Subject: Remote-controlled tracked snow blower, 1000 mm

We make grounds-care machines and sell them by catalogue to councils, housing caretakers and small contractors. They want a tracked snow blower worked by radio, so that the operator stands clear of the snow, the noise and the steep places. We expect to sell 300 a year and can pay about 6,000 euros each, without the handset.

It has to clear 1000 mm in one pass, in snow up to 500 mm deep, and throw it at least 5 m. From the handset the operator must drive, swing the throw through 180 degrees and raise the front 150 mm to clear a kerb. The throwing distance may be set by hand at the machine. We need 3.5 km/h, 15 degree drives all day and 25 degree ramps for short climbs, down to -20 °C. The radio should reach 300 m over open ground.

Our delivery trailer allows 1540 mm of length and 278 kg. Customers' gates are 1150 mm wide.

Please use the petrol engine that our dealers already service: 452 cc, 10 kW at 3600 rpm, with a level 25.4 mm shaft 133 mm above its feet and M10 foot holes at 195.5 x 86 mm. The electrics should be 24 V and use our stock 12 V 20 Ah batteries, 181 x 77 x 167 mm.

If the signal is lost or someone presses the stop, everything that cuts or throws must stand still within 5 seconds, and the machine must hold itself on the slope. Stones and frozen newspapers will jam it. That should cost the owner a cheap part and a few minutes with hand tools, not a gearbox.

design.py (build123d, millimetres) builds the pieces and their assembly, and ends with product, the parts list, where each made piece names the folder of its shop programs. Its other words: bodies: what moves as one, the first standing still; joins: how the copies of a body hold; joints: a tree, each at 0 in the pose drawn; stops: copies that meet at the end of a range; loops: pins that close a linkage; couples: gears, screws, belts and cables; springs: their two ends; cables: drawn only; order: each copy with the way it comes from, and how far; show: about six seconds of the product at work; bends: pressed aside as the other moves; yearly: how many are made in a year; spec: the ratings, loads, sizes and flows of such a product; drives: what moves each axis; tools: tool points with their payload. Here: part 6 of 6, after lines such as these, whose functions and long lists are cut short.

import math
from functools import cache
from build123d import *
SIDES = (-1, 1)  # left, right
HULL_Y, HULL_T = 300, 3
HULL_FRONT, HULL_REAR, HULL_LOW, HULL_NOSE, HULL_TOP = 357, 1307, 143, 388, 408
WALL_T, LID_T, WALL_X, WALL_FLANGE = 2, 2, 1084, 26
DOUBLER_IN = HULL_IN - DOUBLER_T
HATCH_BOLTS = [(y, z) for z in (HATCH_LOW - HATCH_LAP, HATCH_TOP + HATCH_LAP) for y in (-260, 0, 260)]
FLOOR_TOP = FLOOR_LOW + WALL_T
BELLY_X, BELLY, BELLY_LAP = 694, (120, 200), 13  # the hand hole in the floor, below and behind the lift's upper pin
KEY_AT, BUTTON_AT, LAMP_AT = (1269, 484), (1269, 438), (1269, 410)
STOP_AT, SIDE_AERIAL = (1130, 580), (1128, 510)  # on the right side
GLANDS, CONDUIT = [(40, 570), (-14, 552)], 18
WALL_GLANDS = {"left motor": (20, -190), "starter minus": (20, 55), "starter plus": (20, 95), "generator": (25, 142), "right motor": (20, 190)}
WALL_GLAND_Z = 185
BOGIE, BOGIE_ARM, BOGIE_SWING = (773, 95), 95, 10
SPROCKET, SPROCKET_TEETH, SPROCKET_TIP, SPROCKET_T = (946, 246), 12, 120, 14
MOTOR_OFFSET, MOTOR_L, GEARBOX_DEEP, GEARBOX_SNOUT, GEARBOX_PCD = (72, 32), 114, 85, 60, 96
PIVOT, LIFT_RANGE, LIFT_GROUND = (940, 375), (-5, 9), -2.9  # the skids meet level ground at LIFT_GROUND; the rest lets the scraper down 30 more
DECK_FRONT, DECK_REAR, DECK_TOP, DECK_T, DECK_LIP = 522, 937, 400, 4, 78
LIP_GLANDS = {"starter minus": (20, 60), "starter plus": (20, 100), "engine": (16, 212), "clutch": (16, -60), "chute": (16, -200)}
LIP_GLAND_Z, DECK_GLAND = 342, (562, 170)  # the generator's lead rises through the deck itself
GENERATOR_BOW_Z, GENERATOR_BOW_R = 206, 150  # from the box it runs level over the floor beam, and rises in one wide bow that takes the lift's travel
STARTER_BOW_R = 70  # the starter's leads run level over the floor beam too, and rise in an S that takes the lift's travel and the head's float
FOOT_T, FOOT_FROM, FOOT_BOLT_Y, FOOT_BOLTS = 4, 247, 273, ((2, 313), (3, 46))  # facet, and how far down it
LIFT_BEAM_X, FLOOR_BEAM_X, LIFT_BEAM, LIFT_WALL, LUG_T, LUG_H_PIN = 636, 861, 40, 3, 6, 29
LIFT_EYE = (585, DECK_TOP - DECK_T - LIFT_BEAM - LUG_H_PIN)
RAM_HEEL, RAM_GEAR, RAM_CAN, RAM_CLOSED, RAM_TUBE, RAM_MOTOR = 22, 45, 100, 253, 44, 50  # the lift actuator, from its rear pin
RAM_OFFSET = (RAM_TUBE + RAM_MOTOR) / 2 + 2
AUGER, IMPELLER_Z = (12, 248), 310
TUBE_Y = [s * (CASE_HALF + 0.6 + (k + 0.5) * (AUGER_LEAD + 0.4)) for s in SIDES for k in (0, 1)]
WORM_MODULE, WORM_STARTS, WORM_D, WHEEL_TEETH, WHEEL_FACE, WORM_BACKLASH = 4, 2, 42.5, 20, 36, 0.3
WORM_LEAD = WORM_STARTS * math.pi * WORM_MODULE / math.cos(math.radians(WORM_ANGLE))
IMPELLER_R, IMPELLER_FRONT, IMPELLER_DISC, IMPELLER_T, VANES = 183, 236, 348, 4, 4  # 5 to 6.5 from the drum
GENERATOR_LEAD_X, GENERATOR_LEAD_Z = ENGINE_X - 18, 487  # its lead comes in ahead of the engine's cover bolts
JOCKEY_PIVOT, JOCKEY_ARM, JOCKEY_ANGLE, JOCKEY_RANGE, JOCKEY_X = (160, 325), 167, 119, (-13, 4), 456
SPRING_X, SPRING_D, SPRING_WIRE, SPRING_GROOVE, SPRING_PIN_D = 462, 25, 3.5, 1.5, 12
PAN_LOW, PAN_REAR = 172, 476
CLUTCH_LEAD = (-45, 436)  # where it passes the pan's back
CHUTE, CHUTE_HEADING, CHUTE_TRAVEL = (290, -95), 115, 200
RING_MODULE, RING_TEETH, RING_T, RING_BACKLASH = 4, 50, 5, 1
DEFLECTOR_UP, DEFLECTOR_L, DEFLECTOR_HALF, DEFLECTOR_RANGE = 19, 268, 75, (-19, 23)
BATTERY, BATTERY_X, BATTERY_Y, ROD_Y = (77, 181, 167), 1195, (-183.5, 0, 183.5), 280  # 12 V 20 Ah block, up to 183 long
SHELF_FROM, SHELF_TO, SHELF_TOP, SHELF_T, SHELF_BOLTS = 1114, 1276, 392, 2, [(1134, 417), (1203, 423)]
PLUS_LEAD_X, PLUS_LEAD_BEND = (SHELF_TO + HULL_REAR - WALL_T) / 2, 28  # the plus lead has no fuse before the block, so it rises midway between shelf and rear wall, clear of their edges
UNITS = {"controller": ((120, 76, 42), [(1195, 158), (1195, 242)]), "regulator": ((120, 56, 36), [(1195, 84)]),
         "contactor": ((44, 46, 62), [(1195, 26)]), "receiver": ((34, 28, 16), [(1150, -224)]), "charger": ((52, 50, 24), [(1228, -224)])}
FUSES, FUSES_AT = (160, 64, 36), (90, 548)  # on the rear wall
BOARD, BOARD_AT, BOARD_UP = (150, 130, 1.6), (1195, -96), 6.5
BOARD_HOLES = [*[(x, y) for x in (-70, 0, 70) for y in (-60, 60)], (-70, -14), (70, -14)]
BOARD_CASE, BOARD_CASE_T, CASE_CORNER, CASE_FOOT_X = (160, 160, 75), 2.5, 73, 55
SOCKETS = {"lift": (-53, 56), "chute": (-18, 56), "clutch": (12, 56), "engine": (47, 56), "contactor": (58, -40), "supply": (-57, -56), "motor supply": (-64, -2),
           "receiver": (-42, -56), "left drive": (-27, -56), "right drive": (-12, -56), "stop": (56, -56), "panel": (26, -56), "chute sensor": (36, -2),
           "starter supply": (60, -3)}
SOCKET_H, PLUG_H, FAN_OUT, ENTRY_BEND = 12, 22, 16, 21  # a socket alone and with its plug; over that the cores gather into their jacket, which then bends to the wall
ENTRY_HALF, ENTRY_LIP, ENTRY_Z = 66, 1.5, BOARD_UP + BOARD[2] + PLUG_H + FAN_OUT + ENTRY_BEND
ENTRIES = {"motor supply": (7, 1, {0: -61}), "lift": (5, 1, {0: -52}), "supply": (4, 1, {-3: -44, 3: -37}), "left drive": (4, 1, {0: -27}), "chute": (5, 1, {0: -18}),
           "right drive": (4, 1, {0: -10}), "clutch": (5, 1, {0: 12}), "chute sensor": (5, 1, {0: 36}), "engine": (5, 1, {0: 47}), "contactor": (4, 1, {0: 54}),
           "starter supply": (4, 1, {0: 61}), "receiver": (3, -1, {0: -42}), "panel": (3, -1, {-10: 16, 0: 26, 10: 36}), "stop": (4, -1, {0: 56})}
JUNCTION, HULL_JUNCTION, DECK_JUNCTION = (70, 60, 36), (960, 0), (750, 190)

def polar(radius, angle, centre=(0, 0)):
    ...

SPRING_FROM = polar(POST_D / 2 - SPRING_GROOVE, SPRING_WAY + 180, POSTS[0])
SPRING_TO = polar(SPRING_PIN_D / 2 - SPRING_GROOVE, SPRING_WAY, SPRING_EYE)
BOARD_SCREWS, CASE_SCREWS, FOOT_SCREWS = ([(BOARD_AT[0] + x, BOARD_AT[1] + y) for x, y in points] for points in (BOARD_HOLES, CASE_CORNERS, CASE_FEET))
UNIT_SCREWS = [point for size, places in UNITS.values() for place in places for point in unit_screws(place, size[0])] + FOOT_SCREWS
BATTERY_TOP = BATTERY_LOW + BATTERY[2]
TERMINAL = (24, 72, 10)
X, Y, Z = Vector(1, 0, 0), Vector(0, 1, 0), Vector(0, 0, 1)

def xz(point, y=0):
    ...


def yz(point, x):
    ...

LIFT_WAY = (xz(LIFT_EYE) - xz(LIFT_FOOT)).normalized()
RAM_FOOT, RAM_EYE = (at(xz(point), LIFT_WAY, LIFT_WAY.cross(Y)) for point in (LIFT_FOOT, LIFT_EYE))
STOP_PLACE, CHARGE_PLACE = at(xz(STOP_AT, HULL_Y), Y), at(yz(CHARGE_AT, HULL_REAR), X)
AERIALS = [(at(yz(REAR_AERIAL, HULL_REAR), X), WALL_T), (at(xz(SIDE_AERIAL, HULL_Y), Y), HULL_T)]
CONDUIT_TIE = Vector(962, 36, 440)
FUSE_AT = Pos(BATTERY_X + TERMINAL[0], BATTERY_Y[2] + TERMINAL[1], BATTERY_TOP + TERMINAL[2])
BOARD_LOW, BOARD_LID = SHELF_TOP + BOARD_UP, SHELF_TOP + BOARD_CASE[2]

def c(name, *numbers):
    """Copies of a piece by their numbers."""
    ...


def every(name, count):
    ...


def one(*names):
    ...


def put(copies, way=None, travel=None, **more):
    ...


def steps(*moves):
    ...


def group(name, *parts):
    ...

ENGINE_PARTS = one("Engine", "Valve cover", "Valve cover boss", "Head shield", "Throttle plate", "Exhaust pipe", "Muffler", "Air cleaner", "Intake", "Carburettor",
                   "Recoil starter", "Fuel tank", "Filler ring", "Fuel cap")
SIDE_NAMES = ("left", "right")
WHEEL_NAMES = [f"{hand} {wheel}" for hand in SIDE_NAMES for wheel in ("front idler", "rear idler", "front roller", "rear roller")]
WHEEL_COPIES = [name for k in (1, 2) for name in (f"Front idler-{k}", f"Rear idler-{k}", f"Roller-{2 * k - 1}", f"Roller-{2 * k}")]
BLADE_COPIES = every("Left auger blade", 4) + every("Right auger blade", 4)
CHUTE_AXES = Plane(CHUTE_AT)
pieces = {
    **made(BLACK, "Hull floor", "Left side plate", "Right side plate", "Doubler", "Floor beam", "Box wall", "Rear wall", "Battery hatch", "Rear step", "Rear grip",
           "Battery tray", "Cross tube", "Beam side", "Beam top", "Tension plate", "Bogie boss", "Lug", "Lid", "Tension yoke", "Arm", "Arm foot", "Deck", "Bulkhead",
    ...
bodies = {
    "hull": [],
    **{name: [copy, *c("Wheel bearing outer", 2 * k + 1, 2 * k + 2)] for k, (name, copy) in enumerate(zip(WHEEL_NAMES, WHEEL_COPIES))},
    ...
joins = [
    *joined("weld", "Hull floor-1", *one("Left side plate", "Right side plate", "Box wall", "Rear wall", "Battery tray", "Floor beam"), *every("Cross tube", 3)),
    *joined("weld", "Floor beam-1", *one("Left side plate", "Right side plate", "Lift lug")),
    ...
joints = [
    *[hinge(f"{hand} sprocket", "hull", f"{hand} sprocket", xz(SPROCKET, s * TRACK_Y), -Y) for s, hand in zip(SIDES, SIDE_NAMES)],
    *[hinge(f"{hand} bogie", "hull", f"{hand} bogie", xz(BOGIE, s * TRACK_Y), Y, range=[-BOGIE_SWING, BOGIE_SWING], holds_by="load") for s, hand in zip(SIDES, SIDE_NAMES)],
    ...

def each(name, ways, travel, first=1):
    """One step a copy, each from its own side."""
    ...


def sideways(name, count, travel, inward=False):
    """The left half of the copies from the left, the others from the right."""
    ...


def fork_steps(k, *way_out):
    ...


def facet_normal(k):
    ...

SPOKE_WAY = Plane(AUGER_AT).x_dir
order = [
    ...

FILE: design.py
    group("wheel shaft", put(one("Auger shaft")), *each("Wheel key", (SPOKE_WAY, -SPOKE_WAY), 20), put(one("Worm wheel"), -Y, 520)),
    group("side cover", put(one("Side cover")), put(["Gearcase bush-2"], Y, 20), put(["Shaft seal-2"], -Y, 10), put(one("Side cover O-ring"), Y, 15),
          put(["Plug ring-2"], -Y, 10), put(one("Drain plug"), -Y, 20)),
    group("end cover", put(one("End cover")), put(one("End cover O-ring"), X, 10), put(one("Plug ring"), -X, 10), put(one("Level plug", "Breather"), -X, 20)),
    *[group(f"auger section {k}", put(c("Auger tube", k)), *[put([BLADE_COPIES[2 * k - 2 + n]], Y * e, 70) for n, e in enumerate(SIDES)]) for k in range(1, 5)],
    group("impeller", put(one("Impeller hub")), put(one("Impeller disc"), X, 20), put(every("Impeller vane", VANES), -X, 90)),
    group("auger unit", put(one("Gearcase")), put(["Gearcase bush-1"], -Y, 80), put(["Worm bearing outer-2", "Worm bearing inner-2"], -X, 140), put(["@wheel shaft"], -Y, 560),
          put(["@worm shaft"], **steps(X * -70, X * -450), lead=-WORM_LEAD, at=[AUGER[0], 0, IMPELLER_Z]), put(["Worm bearing outer-1", "Worm bearing inner-1"], -X, 40),
          put(one("Worm shims"), -X, 20), put(["@end cover"], -X, 20), put(c("Cover bolt", 5, 6), -X, 25), put(["Shaft seal-3"], X, 380),
          put(["@side cover"], -Y, 500), put(c("Cover bolt", 1, 2, 3, 4), -Y, 25), put(["Shaft seal-1"], Y, 470),
          put(one("Stay"), -Y, 20), put(every("Stay bolt", 2), -Y, 35), put(c("Stay nut", 2, 3), Y, 20),
          *[put([f"@auger section {k + 1}"], Y * math.copysign(1, y), 620 - abs(y)) for k, y in enumerate(TUBE_Y)],
          put(every("Shear bolt", 4), SPOKE_WAY, 45), put(every("Shear nut", 4), -SPOKE_WAY, 15),
          *[put([f"Flange bearing-{n}", f"Flange bearing ring-{n}"], Y * s, 30) for n, s in zip((1, 2), SIDES)], put(every("Bearing set screw", 2), -X, 10),
          put(["@impeller"], X, 220), put(every("Impeller pin", 2), Z, 45), put(one("Shaft spacer"), X, 100)),
    group("engine", put([*ENGINE_PARTS, "Crankshaft-1"]), put(one("Crank key"), Z, 20), put(one("Generator rotor"), -X, 110), put(one("Generator stator"), -X, 110),
          put(every("Generator screw", 4), -X, 60), put(one("Clutch stop screw"), -X, 20), put(one("Clutch field", "Clutch pulley"), -X, 60),
          put(["End washer-2"], -X, 20), put(["End bolt-2"], -X, 40)),
    group("chute", put(one("Chute ring")), put(one("Chute collar"), Z, 20), put(one("Chute"), **steps(-CHUTE_AXES.x_dir * 200)), put(one("Fixed hinge leaf", "Moving hinge leaf"), -CHUTE_AXES.x_dir, 60),
          put(one("Deflector"), Z, 180), put(one("Deflector cheek"), -CHUTE_AXES.y_dir, 20), put(one("Friction washer"), **steps(CHUTE_AXES.x_dir * 160)), put(one("Knob bolt"), -CHUTE_AXES.y_dir, 35),
          put(one("Knob washer"), CHUTE_AXES.y_dir, 25), put(one("Knob"), CHUTE_AXES.y_dir, 25)),
    group("guard", put(one("Belt guard")), put(one("Guard skirt"), X, 150), put(one("Guard front"), Z, 260), put(one("Guard back"), X, 80)),
    group("pan", put(one("Belt pan")), put(one("Pan back"), X, 20), put(every("Pan cover nut", 2), Z, 10), put(one("Grommet"), X, 10)),
    group("jockey arm", put(one("Jockey arm")), put([*one("Jockey boss", "Spring stud"), "Pivot boss-3"], X, 50), *each("Jockey bush", (-X, X), 20),
          put(one("Jockey wheel", "Jockey hub"), -X, 20), put(one("Jockey bolt"), -X, 55)),
    group("head", put(one("Deck")), put(every("Guard nut", 2), -Z, 10), *sideways("Arm", 2, 20), put(one("Bulkhead"), Z, 220), put(one("Lift beam"), -Z, 120), put(one("Float lug"), -Z, 80),
          put([*one("Jockey post", "Guard sill"), *every("Guard post", 3)], X, 20), put(every("Engine bolt", 4), -Z, 45), *sideways("Pivot boss", 2, 60), put(every("Arm foot", 2), -X, 30),
          *each("Pivot bush", (Y, -Y, -Y, Y), 20), *sideways("Pivot sleeve", 2, 60), put(["Junction box-2"], -Z, 60), put(c("Junction screw", 3, 4), -Z, 20),
          put([*c("Large gland", 5, 6), *every("Small gland", 3)], X, 15), put([*c("Large gland nut", 5, 6), *every("Small gland nut", 3)], -X, 15),
          put(["Generator gland-2"], Z, 15), put(["Generator gland nut-2"], -Z, 15),
          put(["@bucket"], -X, 220), put(every("Bulkhead bolt", 4), -X, 25), put(c("Bulkhead nut", 1, 3), **steps(X * 20, Z * -200)), put(c("Bulkhead nut", 2, 4), **steps(X * 45, Z * 200)),
          *[step for n, (k, _) in enumerate(FOOT_BOLTS, 1) for step in (put(c("Foot bolt", n, n + 2), -facet_normal(k), 25), put(c("Foot nut", n, n + 2), facet_normal(k), 20))],
          put(["Flange bearing-3", "Flange bearing ring-3"], X, 30), put(c("Bearing bolt", 7, 8, 9), -X, 25),
          put(["@auger unit"], -X, 580), put(c("Bearing bolt", 1, 2, 3), -Y, 25), put(c("Bearing bolt", 4, 5, 6), Y, 25), put(["Bearing set screw-3"], -Z, 250),
          put(one("Stay top bolt"), -Y, 30), put(one("Stay nut"), Y, 20),
          put(one("Pulley key"), Z, 20), put(one("Large pulley"), **steps(X * 55, Z * 300)), put(["End washer-1"], **steps(X * 20, Z * 300)), put(["End bolt-1"], **steps(X * 36, Z * 300)),
          put(["@jockey arm"], **steps(X * 46, Z * 300)), put(["End washer-3"], **steps(X * 20, Z * 300)), put(["End bolt-3"], **steps(X * 30, Z * 300)),
          *each("Spindle bush", (X, -X), 12), put(one("Chute worm"), Z, 50), put(one("Worm spindle"), X, 120), put(one("Spindle pin"), Y, 22),
          put(one("Chute gearhead", "Chute motor", "Chute motor shaft"), X, 30), put(c("Chute motor bolt", 1, 2), **steps(X * -18, Z * 60)),
          put(["Chute motor bolt-3"], **steps(X * -18, Y * -90)), put(one("Spindle set screw"), -Y, 10),
          put(one("Motor shield"), Z, 150), put(every("Shield bolt", 2), Y, 20), put(every("Shield nut", 2), -Y, 15),
          put(["@engine"], Z, 150), *[put(c("Engine nut", n, n + 2), **steps(Z * 20, Y * 180 * s)) for n, s in zip((1, 2), SIDES)],
          put(every("V-belt", 2), in_place="wound"),  # endless; with the jockey arm swung clear they are lowered behind the large pulley, rolled over its rim and then over the clutch's
          put(one("Jockey spring"), X, 25), put(["@pan"], **steps(X * 6, Z * -340)), put(every("Pan bolt", 3), X, 15), put(one("Pan cover"), -Z, 20), put(every("Pan cover bolt", 2), -Z, 15),
          put(one("Slide ring"), Z, 40), put(["@chute"], Z, 60),
          *[step for k, way in enumerate((-X, X, Y), 1) for step in (put(c("Keeper", k), way, 60), put(c("Keeper bolt", 2 * k - 1, 2 * k), **steps(Z * 18, way * 60)))],
          put(one("Worm cover"), -Y, 40), put(every("Worm cover screw", 4), -Y, 10), put(["@guard"], **steps(Z * 250, Y * 420)), put(every("Guard bolt", 2), Z, 15),
          *[step for k, s in enumerate(SIDES, 1) for step in (group(f"skid {k}", put(c("Skid", k)), put(c("Runner", k), -Z, 20)), put([f"@skid {k}"], Y * s, 40))],
          *sideways("Skid bolt", 4, 18, inward=True), *sideways("Skid nut", 4, 15),
          put(every("Tool clip", 2), facet_normal(2), 20), put(every("Clip screw", 2), facet_normal(2), 30), put(one("Clearing tool"), facet_normal(2), 60)),
    put(["@head"], Z, 440), put(every("Pivot shims", 2), Z, 60),
    *[put([f"Pivot {part}-{k}"], **steps(Y * -way * s, X * 40, Z * 100)) for part, way in (("washer", 30), ("bolt", 85)) for k, s in enumerate(SIDES, 1)],
    *each("Pivot washer", (-Y, Y), 30, 3), *sideways("Pivot nut", 2, 30),
    *fork_steps(2, X * (BELLY_X - LIFT_EYE[0]), Z * -260), put(one("Belly cover"), -Z, 20), put(every("Belly bolt", 4), -Z, 15),
    put(every("Sprocket key", 2), Z, 20), *sideways("Sprocket", 2, 100), *sideways("Sprocket washer", 2, 40), *sideways("Sprocket nut", 2, 40),
    put(every("Rubber track", 2), in_place="wound"),  # endless, and levered on from the side with the front idler slackened
    *sideways("Sprocket guard", 2, 40), *sideways("Sprocket guard bolt", 6, 20),

    *[step for k in (1, 3) for step in (group(f"battery {k}", put(c("Battery", k)), *each("Battery pad", (-Y, Y), 10, k)), put([f"@battery {k}"], Z, 480))],
    put(["Battery-2"], Z, 480), put(every("Battery rod", 2), -Z, 200), put(c("Battery nut", 3, 4), -Z, 20), put(one("Battery clamp"), Z, 320), put(c("Battery nut", 1, 2), Z, 30),
    put(one("Starter fuse"), Z, 300), put(one("Terminal bolt"), Z, 30),
    group("shelf", put(one("Shelf")), put(every("Unit nut", len(UNIT_SCREWS)), -Z, 10)), put(["@shelf"], Z, 260),
    put(every("Shelf washer", 4), Z, 220), *sideways("Shelf bolt", 4, 20), *sideways("Shelf nut", 4, 15, inward=True),
    group("board", put(one("Board case")), put(one("Relay board"), Z, 80), put(every("Board screw", len(BOARD_HOLES)), Z, 80)), put(["@board"], Z, 240),
    put([*every("Motor controller", 2), *one("Charge regulator", "Main contactor", "Radio receiver", "Starter battery charger")], Z, 240),
    put(every("Unit screw", len(UNIT_SCREWS)), Z, 90),
    put(one("Fuse block"), **steps(X * -60, Z * 120)), put(every("Fuse block screw", 2), **steps(X * -50, Z * 100)),
    *each("Aerial", (X, Y), 20), put(["Aerial nut-1"], **steps(X * -50, Z * 80)), put(["Aerial nut-2"], -Y, 20), put(one("Charge socket"), X, 30), put(one("Charge socket nut"), **steps(X * -50, Z * 80)),
    put(one("Key switch", "Switch key"), -Y, 40), put(one("Start button"), -Y, 35), put(one("Pilot lamp"), -Y, 30), put(one("Emergency stop", "Emergency stop head"), Y, 55),
    put(one("Key switch nut", "Start button nut", "Pilot lamp nut"), **steps(Y * 40, X * -20, Z * 230)), put(one("Emergency stop nut"), -Y, 50),
    put(every("Conduit gland", 2), -X, 20), put(every("Gland nut", 2), **steps(X * 30, Z * 100)),
    put(one("Left entry seal", "Right entry seal"), Z, 180), put(one("Board case lid"), Z, 160), put(every("Case screw", len(CASE_SCREWS)), Z, 20),
    put(one("Conduit tie"), in_place="tied"), put(one("Battery hatch"), X, 20), put(every("Hatch bolt", len(HATCH_BOLTS)), X, 15),
    group("lid", put(one("Lid")), put(every("Lid baffle", 2), -Z, 20), put(every("Lid seal", 2), -Z, 10)), put(["@lid"], Z, 190),
    put(every("Lid washer", 4), Z, 10), put(every("Lid spring washer", 4), Z, 10), put(every("Lid screw", 4), Z, 20),
]

RED, DARK, PALE = "#b3261e plastic", "black rubber", "#a9abad plastic"


def lead(d, finish, leaves, arrives, *points, on="hull", ends_on=None, carried=1):
    """A cable through points, with the ways in which it leaves the first and arrives at the last; so many of the last are carried by ends_on.
    A point in a gland has its way as a fourth member."""
    places = [Vector(*tuple(p)[:3]) for p in points]
    ways = [leaves, *[p[3] if len(tuple(p)) > 3 else (b - a).normalized() + (e - b).normalized() for p, a, b, e in zip(points[1:], places, places[1:], places[2:])], arrives]
    carriers = [on] * (len(points) - carried) + [ends_on or on] * carried
    return {"d": d, "finish": finish, "through": [[body, list(p), list(Vector(way).normalized())] for body, p, way in zip(carriers, places, ways)]}


def through_wall(name, radius=40):
    """Down behind the box's front wall, and forward through a gland."""
    y = WALL_GLANDS[name][1]
    return (WALL_X + 10 + radius, y, WALL_GLAND_Z + radius, -Z), (WALL_X + 10, y, WALL_GLAND_Z, -X), (WALL_X - 32, y, WALL_GLAND_Z, -X)


def through_lip(name):
    """Under the lift beam, and forward through a gland."""
    y = LIP_GLANDS[name][1]
    return (LIFT_BEAM_X, y, LIP_GLAND_Z, -X), (DECK_FRONT - 8, y, LIP_GLAND_Z, -X)


def across_well(name):
    """From the box over the floor beam, and up to the deck's lip in two slack bows."""
    y, low = LIP_GLANDS[name][1], LIP_GLAND_Z - 2 * STARTER_BOW_R
    return (*through_wall(name), (FLOOR_BEAM_X + LIFT_BEAM / 2, y, low, -X), (LIFT_BEAM_X + 2 * STARTER_BOW_R, y, low, -X),
            (LIFT_BEAM_X + STARTER_BOW_R, y, low + STARTER_BOW_R, Z), *through_lip(name))


def on_unit(name, dx=0, dy=0, k=0):
    """A terminal on top of a unit on the shelf."""
    size, places = UNITS[name]
    return places[k][0] + dx, places[k][1] + dy, SHELF_TOP + size[2]


def on_fuses(dy, dz):
    """A terminal on the fuse block's face."""
    return HULL_REAR - WALL_T - FUSES[2], FUSES_AT[0] + dy, FUSES_AT[1] + dz


def from_socket(name, k=0, rises=True):
    """Up from a socket of the board, past its plug, out through an entry seal and, if it rises, up again."""
    _, wall, places = ENTRIES[name]
    beside, along = list(places.items())[k]
    x, y, z, way = BOARD_AT[0] + SOCKETS[name][0] + beside, BOARD_AT[1] + SOCKETS[name][1], SHELF_TOP + ENTRY_Z, Y * wall
    lane, seal = BOARD_AT[0] + along, BOARD_AT[1] + wall * (BOARD_CASE[1] / 2 - BOARD_CASE_T)
    inside = [(x, y + wall * ENTRY_BEND, z, way)] * (abs(seal - y) > 2 * ENTRY_BEND)
    return ((x, y, BOARD_LOW + BOARD[2] + SOCKET_H * (name in ("supply", "motor supply"))), (x, y, z - ENTRY_BEND, Z), *inside, (lane, seal - wall * 0.5, z, way), (lane, seal + wall * 4, z, way),
            *[(lane, seal + wall * (4 + ENTRY_BEND), z + ENTRY_BEND, Z)] * rises)


def to_socket(name, k=0, rises=True):
    foot, *rest = from_socket(name, k, rises)
    return *[(x, y, z, -way) for x, y, z, way in rest[::-1]], foot


def arch(d, finish, start, end, top):
    return lead(d, finish, Z, -Z, start, ((start[0] + end[0]) / 2, (start[1] + end[1]) / 2, top), end)


def pole(k, s):
    return BATTERY_X + TERMINAL[0] + 6, BATTERY_Y[k] + s * TERMINAL[1], BATTERY_TOP + TERMINAL[2] / 2


def mouth(k, dy=0, dz=0):
    """Where a conduit opens inside the box."""
    return WALL_X + 16, GLANDS[k][0] + dy, GLANDS[k][1] + dz


def junction(dx, dy):
    """A plug of the box under the deck."""
    return DECK_JUNCTION[0] + dx, DECK_JUNCTION[1] + dy, 375


# Rails. Drive: batteries 1 and 2 in series, 24 V, 125 A fuse, 16 mm2. The generator (3 x 10 mm2, 53 A a phase) feeds it through the regulator (28 V, 65 A, 80 A fuse),
# which reads the shunt in the fuse block and keeps the batteries' share to 6 A. A mains charger feeds it through the socket in the rear wall (10 A fuse).
# Controls: 24 V, 5 A fuse, 3.3 A at most, through the key switch to the relay board, which makes 5 V, 0.3 A for its processor, the receiver and the chute's sensor.
# The receiver has two aerials outside the box.
# Safe rail: the controls' 3 A that lie behind the emergency stop and the latch K6. It feeds all relay coils, the contactor, the clutch and the fuel valve. Only the start button sets the latch.
# Switched rail: from behind the contactor back to a section of the fuse block, and from there to lift (10 A breaker), chute (5 A breaker) and the starter battery's charger (5 A fuse).
# With the key off the contactor is open, and nothing draws on any battery.
# Engine: battery 3, 12 V, 60 A while it cranks, 150 A fuse on its terminal, charged while the machine runs; K7's feed has a 5 A fuse of its own there.
# Travel motors (3 x 6 mm2, 40 A, 100 A peak): one controller each, behind the contactor. Their Hall sensors and brakes: left conduit, junction box 1.
# Lift actuator (5 A, own end switches): relays K1 and K2; left conduit, junction box 1.
# Chute motor (3 A, 8.8 A stalled) and its Hall sensor: K3, K4 and an input; the relays drop 0.3 s after the pulses cease, and an iced chute can trip only its own breaker, which resets itself.
# Clutch (2 A): K5. Starter solenoid: K7. Ignition earth: K8. Fuel valve (0.3 A): with the contactor. These and the chute's go by the right conduit and junction box 2.
# The emergency stop, the key, a blown controls fuse or a lost signal takes the current from clutch, contactor, fuel valve and K8: the blower is declutched and braked,
# the track brakes fall in, the fuel is shut off and the ignition is earthed. A broken lead or a pulled plug opens the clutch or shuts the fuel valve too.
# The leads of signals, small motors and the charge socket hold two or more cores; their plugs and the battery leads' lugs are left undrawn
cables = [
    lead(9, RED, Y, Y, (BATTERY_X + TERMINAL[0], BATTERY_Y[0] + TERMINAL[1] + 6, pole(0, 1)[2]), (BATTERY_X + TERMINAL[0], BATTERY_Y[1] - TERMINAL[1] - 6, pole(1, -1)[2])),
    lead(9, RED, X, Z, pole(1, 1), (PLUS_LEAD_X - PLUS_LEAD_BEND, *pole(1, 1)[1:], X), (PLUS_LEAD_X, pole(1, 1)[1], pole(1, 1)[2] + PLUS_LEAD_BEND, Z),
         (PLUS_LEAD_X, pole(1, 1)[1], SHELF_TOP, Z), (1289, 110, FUSES_AT[1] - FUSES[1] / 2)),
    lead(9, DARK, X, Z, pole(0, -1), (1276, -236, 350), (1286, -176, 402), (1290, -40, 446), (1289, 50, FUSES_AT[1] - FUSES[1] / 2)),
    lead(9, RED, -X, -Z, on_fuses(-66, -14), on_unit("contactor", 12, -2)),
    lead(7, RED, Z, X, on_unit("contactor", 14, 14), on_fuses(-48, -20)),
    *[lead(9, finish, -X, -Z, on_fuses(dy - 6, -20), on_unit("regulator", 30, dy)) for dy, finish in ((-10, RED), (10, DARK))],
    lead(3, PALE, -X, -Z, on_fuses(20, -20), on_unit("regulator", 50, 22)),
    *[arch(7, RED, on_unit("contactor", -14 + 14 * k, 14), on_unit("controller", 30, -24, k), 504 + 20 * k) for k in (0, 1)],
    lead(7, DARK, -X, -Z, on_fuses(54, -20), on_unit("controller", 44, -10)),
    lead(7, DARK, Y, -Z, (1287, FUSES_AT[0] + FUSES[0] / 2, FUSES_AT[1] - 16), on_unit("controller", 44, -10, 1)),
    *[lead(4, finish, -X, -Z, on_fuses(-60 - 8 * k, 8), (1190, 24 - 7 * k, 540 - 4 * k), *to_socket("supply", k)) for k, finish in enumerate((DARK, RED))],
    lead(7, DARK, -X, -Z, on_fuses(-44, 8), (1180, 40, 552), *to_socket("motor supply")),
    lead(6, DARK, -X, Y, (CHARGE_PLACE * Pos(0, 0, -22)).position, (1262, -40, 562), (1285, FUSES_AT[0] - FUSES[0] / 2, FUSES_AT[1] + 18)),

    *[lead(4, finish, -Y, -Z, (1285, FUSES_AT[0] - FUSES[0] / 2, FUSES_AT[1] - dz), (1240, -130, 526 - dz), (1210, -224 + dz, 490), on_unit("charger", -20, dz - 14)) for dz, finish in ((14, RED), (22, DARK))],
    lead(4, RED, Z, Y, on_unit("charger", 18, 16), (1270, -198, 436), (1296, -166, 388), (1256, -40, 352), (1262, 170, 356), (1258, 200, 350), (FUSE_AT * Pos(36, -12, 10)).position),
    lead(4, DARK, Z, -X, on_unit("charger", 18, 6), (1274, -210, 436), (1298, -166, 376), (1264, -40, 340), (1250, 90, 340), pole(2, -1)),
    lead(4, RED, X, -Z, (FUSE_AT * Pos(46, 0, 10)).position, (1290, 222, 372), (1298, 170, 440), (1272, 90, 466), *to_socket("starter supply", rises=False)),
    lead(3, DARK, Z, -Z, on_unit("receiver"), *to_socket("receiver", rises=False)),
    lead(3, DARK, Z, X, on_unit("receiver", 10, -6), (1190, -196, 536), (AERIALS[0][0] * Pos(0, 0, -14)).position),
    lead(3, DARK, Z, Y, on_unit("receiver", -10, -6), (1136, -180, 560), (1136, 60, 600), (1130, 220, 524), (AERIALS[1][0] * Pos(0, 0, -14)).position),
    lead(4, DARK, Z, -X, *from_socket("contactor", rises=False), Vector(on_unit("contactor", UNITS["contactor"][0][0] / 2)) - Z * 16),
    *[lead(4, PALE, Z, -Z, *from_socket(f"{hand} drive"), (1162 + 9 * k, 44, 506 + 12 * k), (1204, 124 + 60 * k, 548), on_unit("controller", 44, 8, k)) for k, hand in enumerate(SIDE_NAMES)],
    # The panel's socket: the key switch on pins 1 and 2 (+24V, KEYED), the start button on 3 and 4 (BUTTON, RUN), the lamp on 5 and 6 (KEYED, GND)
    *[lead(3, DARK, Y, -Z, (x, deep - HULL_Y, z), *to_socket("panel", k, False)) for k, ((x, z), deep) in enumerate(((KEY_AT, 34), (BUTTON_AT, 28), (LAMP_AT, 24)))],
    lead(4, RED, -Y, -Z, (STOP_AT[0], HULL_Y - 48, STOP_AT[1]), (1190, 60, 606), (1244, -150, 584), *to_socket("stop")),

    lead(12, DARK, -X, Z, (1135, 132, 420), (1099, 122, 380), (1099, 20, 320), (1112, -140, 300), *through_wall("left motor"), (1018, WALL_GLANDS["left motor"][1], 228)),
    lead(12, DARK, -X, Z, (1135, 222, 420), (1099, 218, 380), *through_wall("right motor"), (1018, WALL_GLANDS["right motor"][1], 228)),
    lead(17, DARK, Z, -Y, on_unit("regulator", -6), (1145, 128, 492), (1100, 172, 425, -Z), (1100, 170, 368, -Z), *through_wall("generator", 52),
         (FLOOR_BEAM_X + LIFT_BEAM / 2, (WALL_GLANDS["generator"][1] + DECK_GLAND[1]) / 2, GENERATOR_BOW_Z, -X), (DECK_GLAND[0] + GENERATOR_BOW_R, DECK_GLAND[1], GENERATOR_BOW_Z, -X),
         (*DECK_GLAND, GENERATOR_BOW_Z + GENERATOR_BOW_R, Z), (*DECK_GLAND, 388, Z), (*DECK_GLAND, 432, Z), (517, 138, GENERATOR_LEAD_Z, (*polar(1, 215), 0)),
         (GENERATOR_LEAD_X, 93, GENERATOR_LEAD_Z, -Y), (GENERATOR_LEAD_X, 65, GENERATOR_LEAD_Z), ends_on="swing frame", carried=7),
    lead(9, DARK, -X, -Y, (BATTERY_X + TERMINAL[0] - 6, *pole(2, -1)[1:]), (1172, 96, 350), (1128, 72, 314), *across_well("starter minus"), (485, 70, 378), (505, 104, 418), (556, 132, 452), (584, 105, 482),
         ends_on="swing frame", carried=7),
    lead(9, RED, -X, Z, (FUSE_AT * Pos(12, 0, 16)).position, (1172, 200, 352), (1142, 118, 310), *across_well("starter plus"), (485, 110, 378), (520, 136, 418), (584, 140, 456), (604, 134, 533),
         ends_on="swing frame", carried=7),

    *[lead(5, DARK, Z, -X, on_unit("controller", 44, 24, k), (1226, 124 + 30 * k, 574), (1170, 24 + 4 * k, 578 + 7 * k), mouth(1, 2, 6 * k - 3)) for k in (0, 1)],
    lead(5, DARK, Z, -X, *from_socket("lift"), (1140, -8, 526), mouth(1, -3)),
    *[lead(5, DARK, Z, -X, *from_socket(name), (1156 + 12 * k, 12 - 4 * k, 552 + 7 * k), mouth(0, *polar(3.8, 90 * k - 90))) for k, name in enumerate(("chute", "clutch", "chute sensor", "engine"))],
    lead(CONDUIT, "black plastic", -X, -Z, mouth(1), (WALL_X - 24, *GLANDS[1]), (996, -2, 532), (*(CONDUIT_TIE - Y * 10), -Z), (956, 22, 340), (*HULL_JUNCTION, FLOOR_TOP + JUNCTION[2])),
    lead(CONDUIT, "black plastic", -X, -X, mouth(0), (WALL_X - 24, *GLANDS[0]), (984, 44, 524), (*(CONDUIT_TIE + Y * 10), -Z), (928, 96, 356), (860, 172, 364), junction(JUNCTION[0] / 2, 0),
         ends_on="swing frame"),
    *[lead(5, DARK, Z, Y * s, (984, s * 12, FLOOR_TOP + JUNCTION[2]), (SPROCKET[0] + MOTOR_OFFSET[0], s * (DOUBLER_IN - GEARBOX_DEEP - MOTOR_L - 35), SPROCKET[1] + MOTOR_OFFSET[1])) for s in SIDES],
    lead(5, DARK, Z, LIFT_WAY.cross(Y), (934, 0, FLOOR_TOP + JUNCTION[2]), (904, 0, 276), (RAM_FOOT * Pos(-RAM_OFFSET - RAM_MOTOR / 2 - 3, 0, 44)).position, ends_on="lift actuator"),
    lead(5, DARK, -X, -Y, junction(-JUNCTION[0] / 2, 16), *through_lip("engine"), (492, 202, 380), (545, 200, 446), (620, 166, 490), (630, 110, 500), on="swing frame"),
    lead(5, DARK, -Y, Z, junction(-20, -JUNCTION[1] / 2), (716, 0, 374), *through_lip("clutch"), (494, -58, 366), (500, -48, 416), (PAN_REAR + 5, *CLUTCH_LEAD, -X), (PAN_REAR - 1, *CLUTCH_LEAD, -X),
         (458, -38, 487), on="swing frame"),
    lead(6, PALE, -Y, -X, junction(0, -JUNCTION[1] / 2), (740, -110, 372), *through_lip("chute"), (476, -202, 384), (456, -204, 450), (458, -210, 490), (434, -213, 512), on="swing frame"),
    # The tank's breather hose
    lead(8, "#77797c plastic", X, -Z, (630, 62, 826), (664, 30, 827), (670, -50, 822), (671, -90, 775), (671, -100, 636), on="swing frame"),
]

product = {
    "name": "Remote-controlled tracked snow blower",
    "yearly": 300,
    "pieces": pieces,
    "bodies": bodies,
    "joins": joins,
    "joints": joints,
    "stops": [*[{"joint": f"{hand} bogie", "at": way * BOGIE_SWING, "between": [f"Roller sleeve-{4 * k + (1 if way > 0 else 3)}", f"Beam side-{2 * k + 1}"]}
                for k, hand in enumerate(SIDE_NAMES) for way in SIDES],
              *[{"joint": "jockey arm", "at": end, "between": ["Jockey arm-1", "Guard post-2"]} for end in JOCKEY_RANGE],
              *[{"joint": "chute", "at": 180 - CHUTE_HEADING + s * CHUTE_TRAVEL / 2, "between": ["Chute ring-1", f"Stop pin-{k}"]} for k, s in enumerate(SIDES, 1)],
              *[{"joint": "deflector", "at": end, "between": ["Deflector-1", "Knob bolt-1"]} for end in DEFLECTOR_RANGE]],
    "bends": [[belt, "Jockey wheel-1"] for belt in every("V-belt", 2)],
    "springs": [{"copy": "Jockey spring-1", "from": ["swing frame", list(yz(SPRING_FROM, SPRING_X))], "to": ["jockey arm", list(yz(SPRING_TO, SPRING_X))]}],
    "loops": [{"between": ["lift rod", "swing frame"], "at": list(xz(LIFT_EYE)), "axis": list(Y)}],
    "couples": [*[{"follows": name, "drive": f"{SIDE_NAMES[k // 4]} sprocket", "between": [WHEEL_COPIES[k], f"Sprocket-{k // 4 + 1}"], "belt": f"Rubber track-{k // 4 + 1}"}
                  for k, name in enumerate(WHEEL_NAMES)],
                # Both belts drive; the clutch is drawn engaged
                {"follows": "impeller", "drive": "crankshaft", "between": ["Large pulley-1", "Clutch pulley-1"], "belt": "V-belt-1"},
                {"follows": "auger", "drive": "impeller", "ratio": WORM_STARTS / WHEEL_TEETH, "between": ["Worm wheel-1", "Worm-1"]},
                {"follows": "chute worm", "drive": "chute", "ratio": -RING_TEETH, "between": ["Chute worm-1", "Chute ring-1"]}],
    # Only the travel motors have brakes; lift and chute hold by their self-locking screw and worm
    "drives": [*[{"joint": f"{hand} sprocket", "by": [f"Travel motor-{k + 1}", f"Travel shaft-{k + 1}"], "rated": 70, "peak": 160, "speed": 600, "brake": True} for k, hand in enumerate(SIDE_NAMES)],
               {"joint": "lift", "by": ["Lift actuator-1", "Lift rod-1"], "rated": 1840, "peak": 1860, "speed": 0.95, "brake": True},
               {"joint": "crankshaft", "by": ["Engine-1", "Crankshaft-1"], "rated": 26, "peak": 29, "speed": 21600},
               {"joint": "chute", "by": ["Chute motor-1", "Chute motor shaft-1"], "rated": 24, "peak": 60, "speed": 30, "brake": True}],
    "tools": [{"on": "Bucket shell-1", "at": list(xz(AUGER)), "payload_kg": 20}],  # the snow in the bucket
    "cables": cables,
    "order": order,
    "show": [{"move": {"lift": LIFT_GROUND, "chute": 65}, "seconds": 1.2},
             {"move": {"crankshaft": 9000, "left sprocket": 360, "right sprocket": 360, "chute": 150}, "seconds": 3, "steady": True},
             {"move": {"lift": LIFT_RANGE[1], "left sprocket": 180, "right sprocket": 540, "chute": 0}, "seconds": 1.8}],
    "spec": {"size": [1540, 1000, None], "grams": 278000, "volts": 24},
}
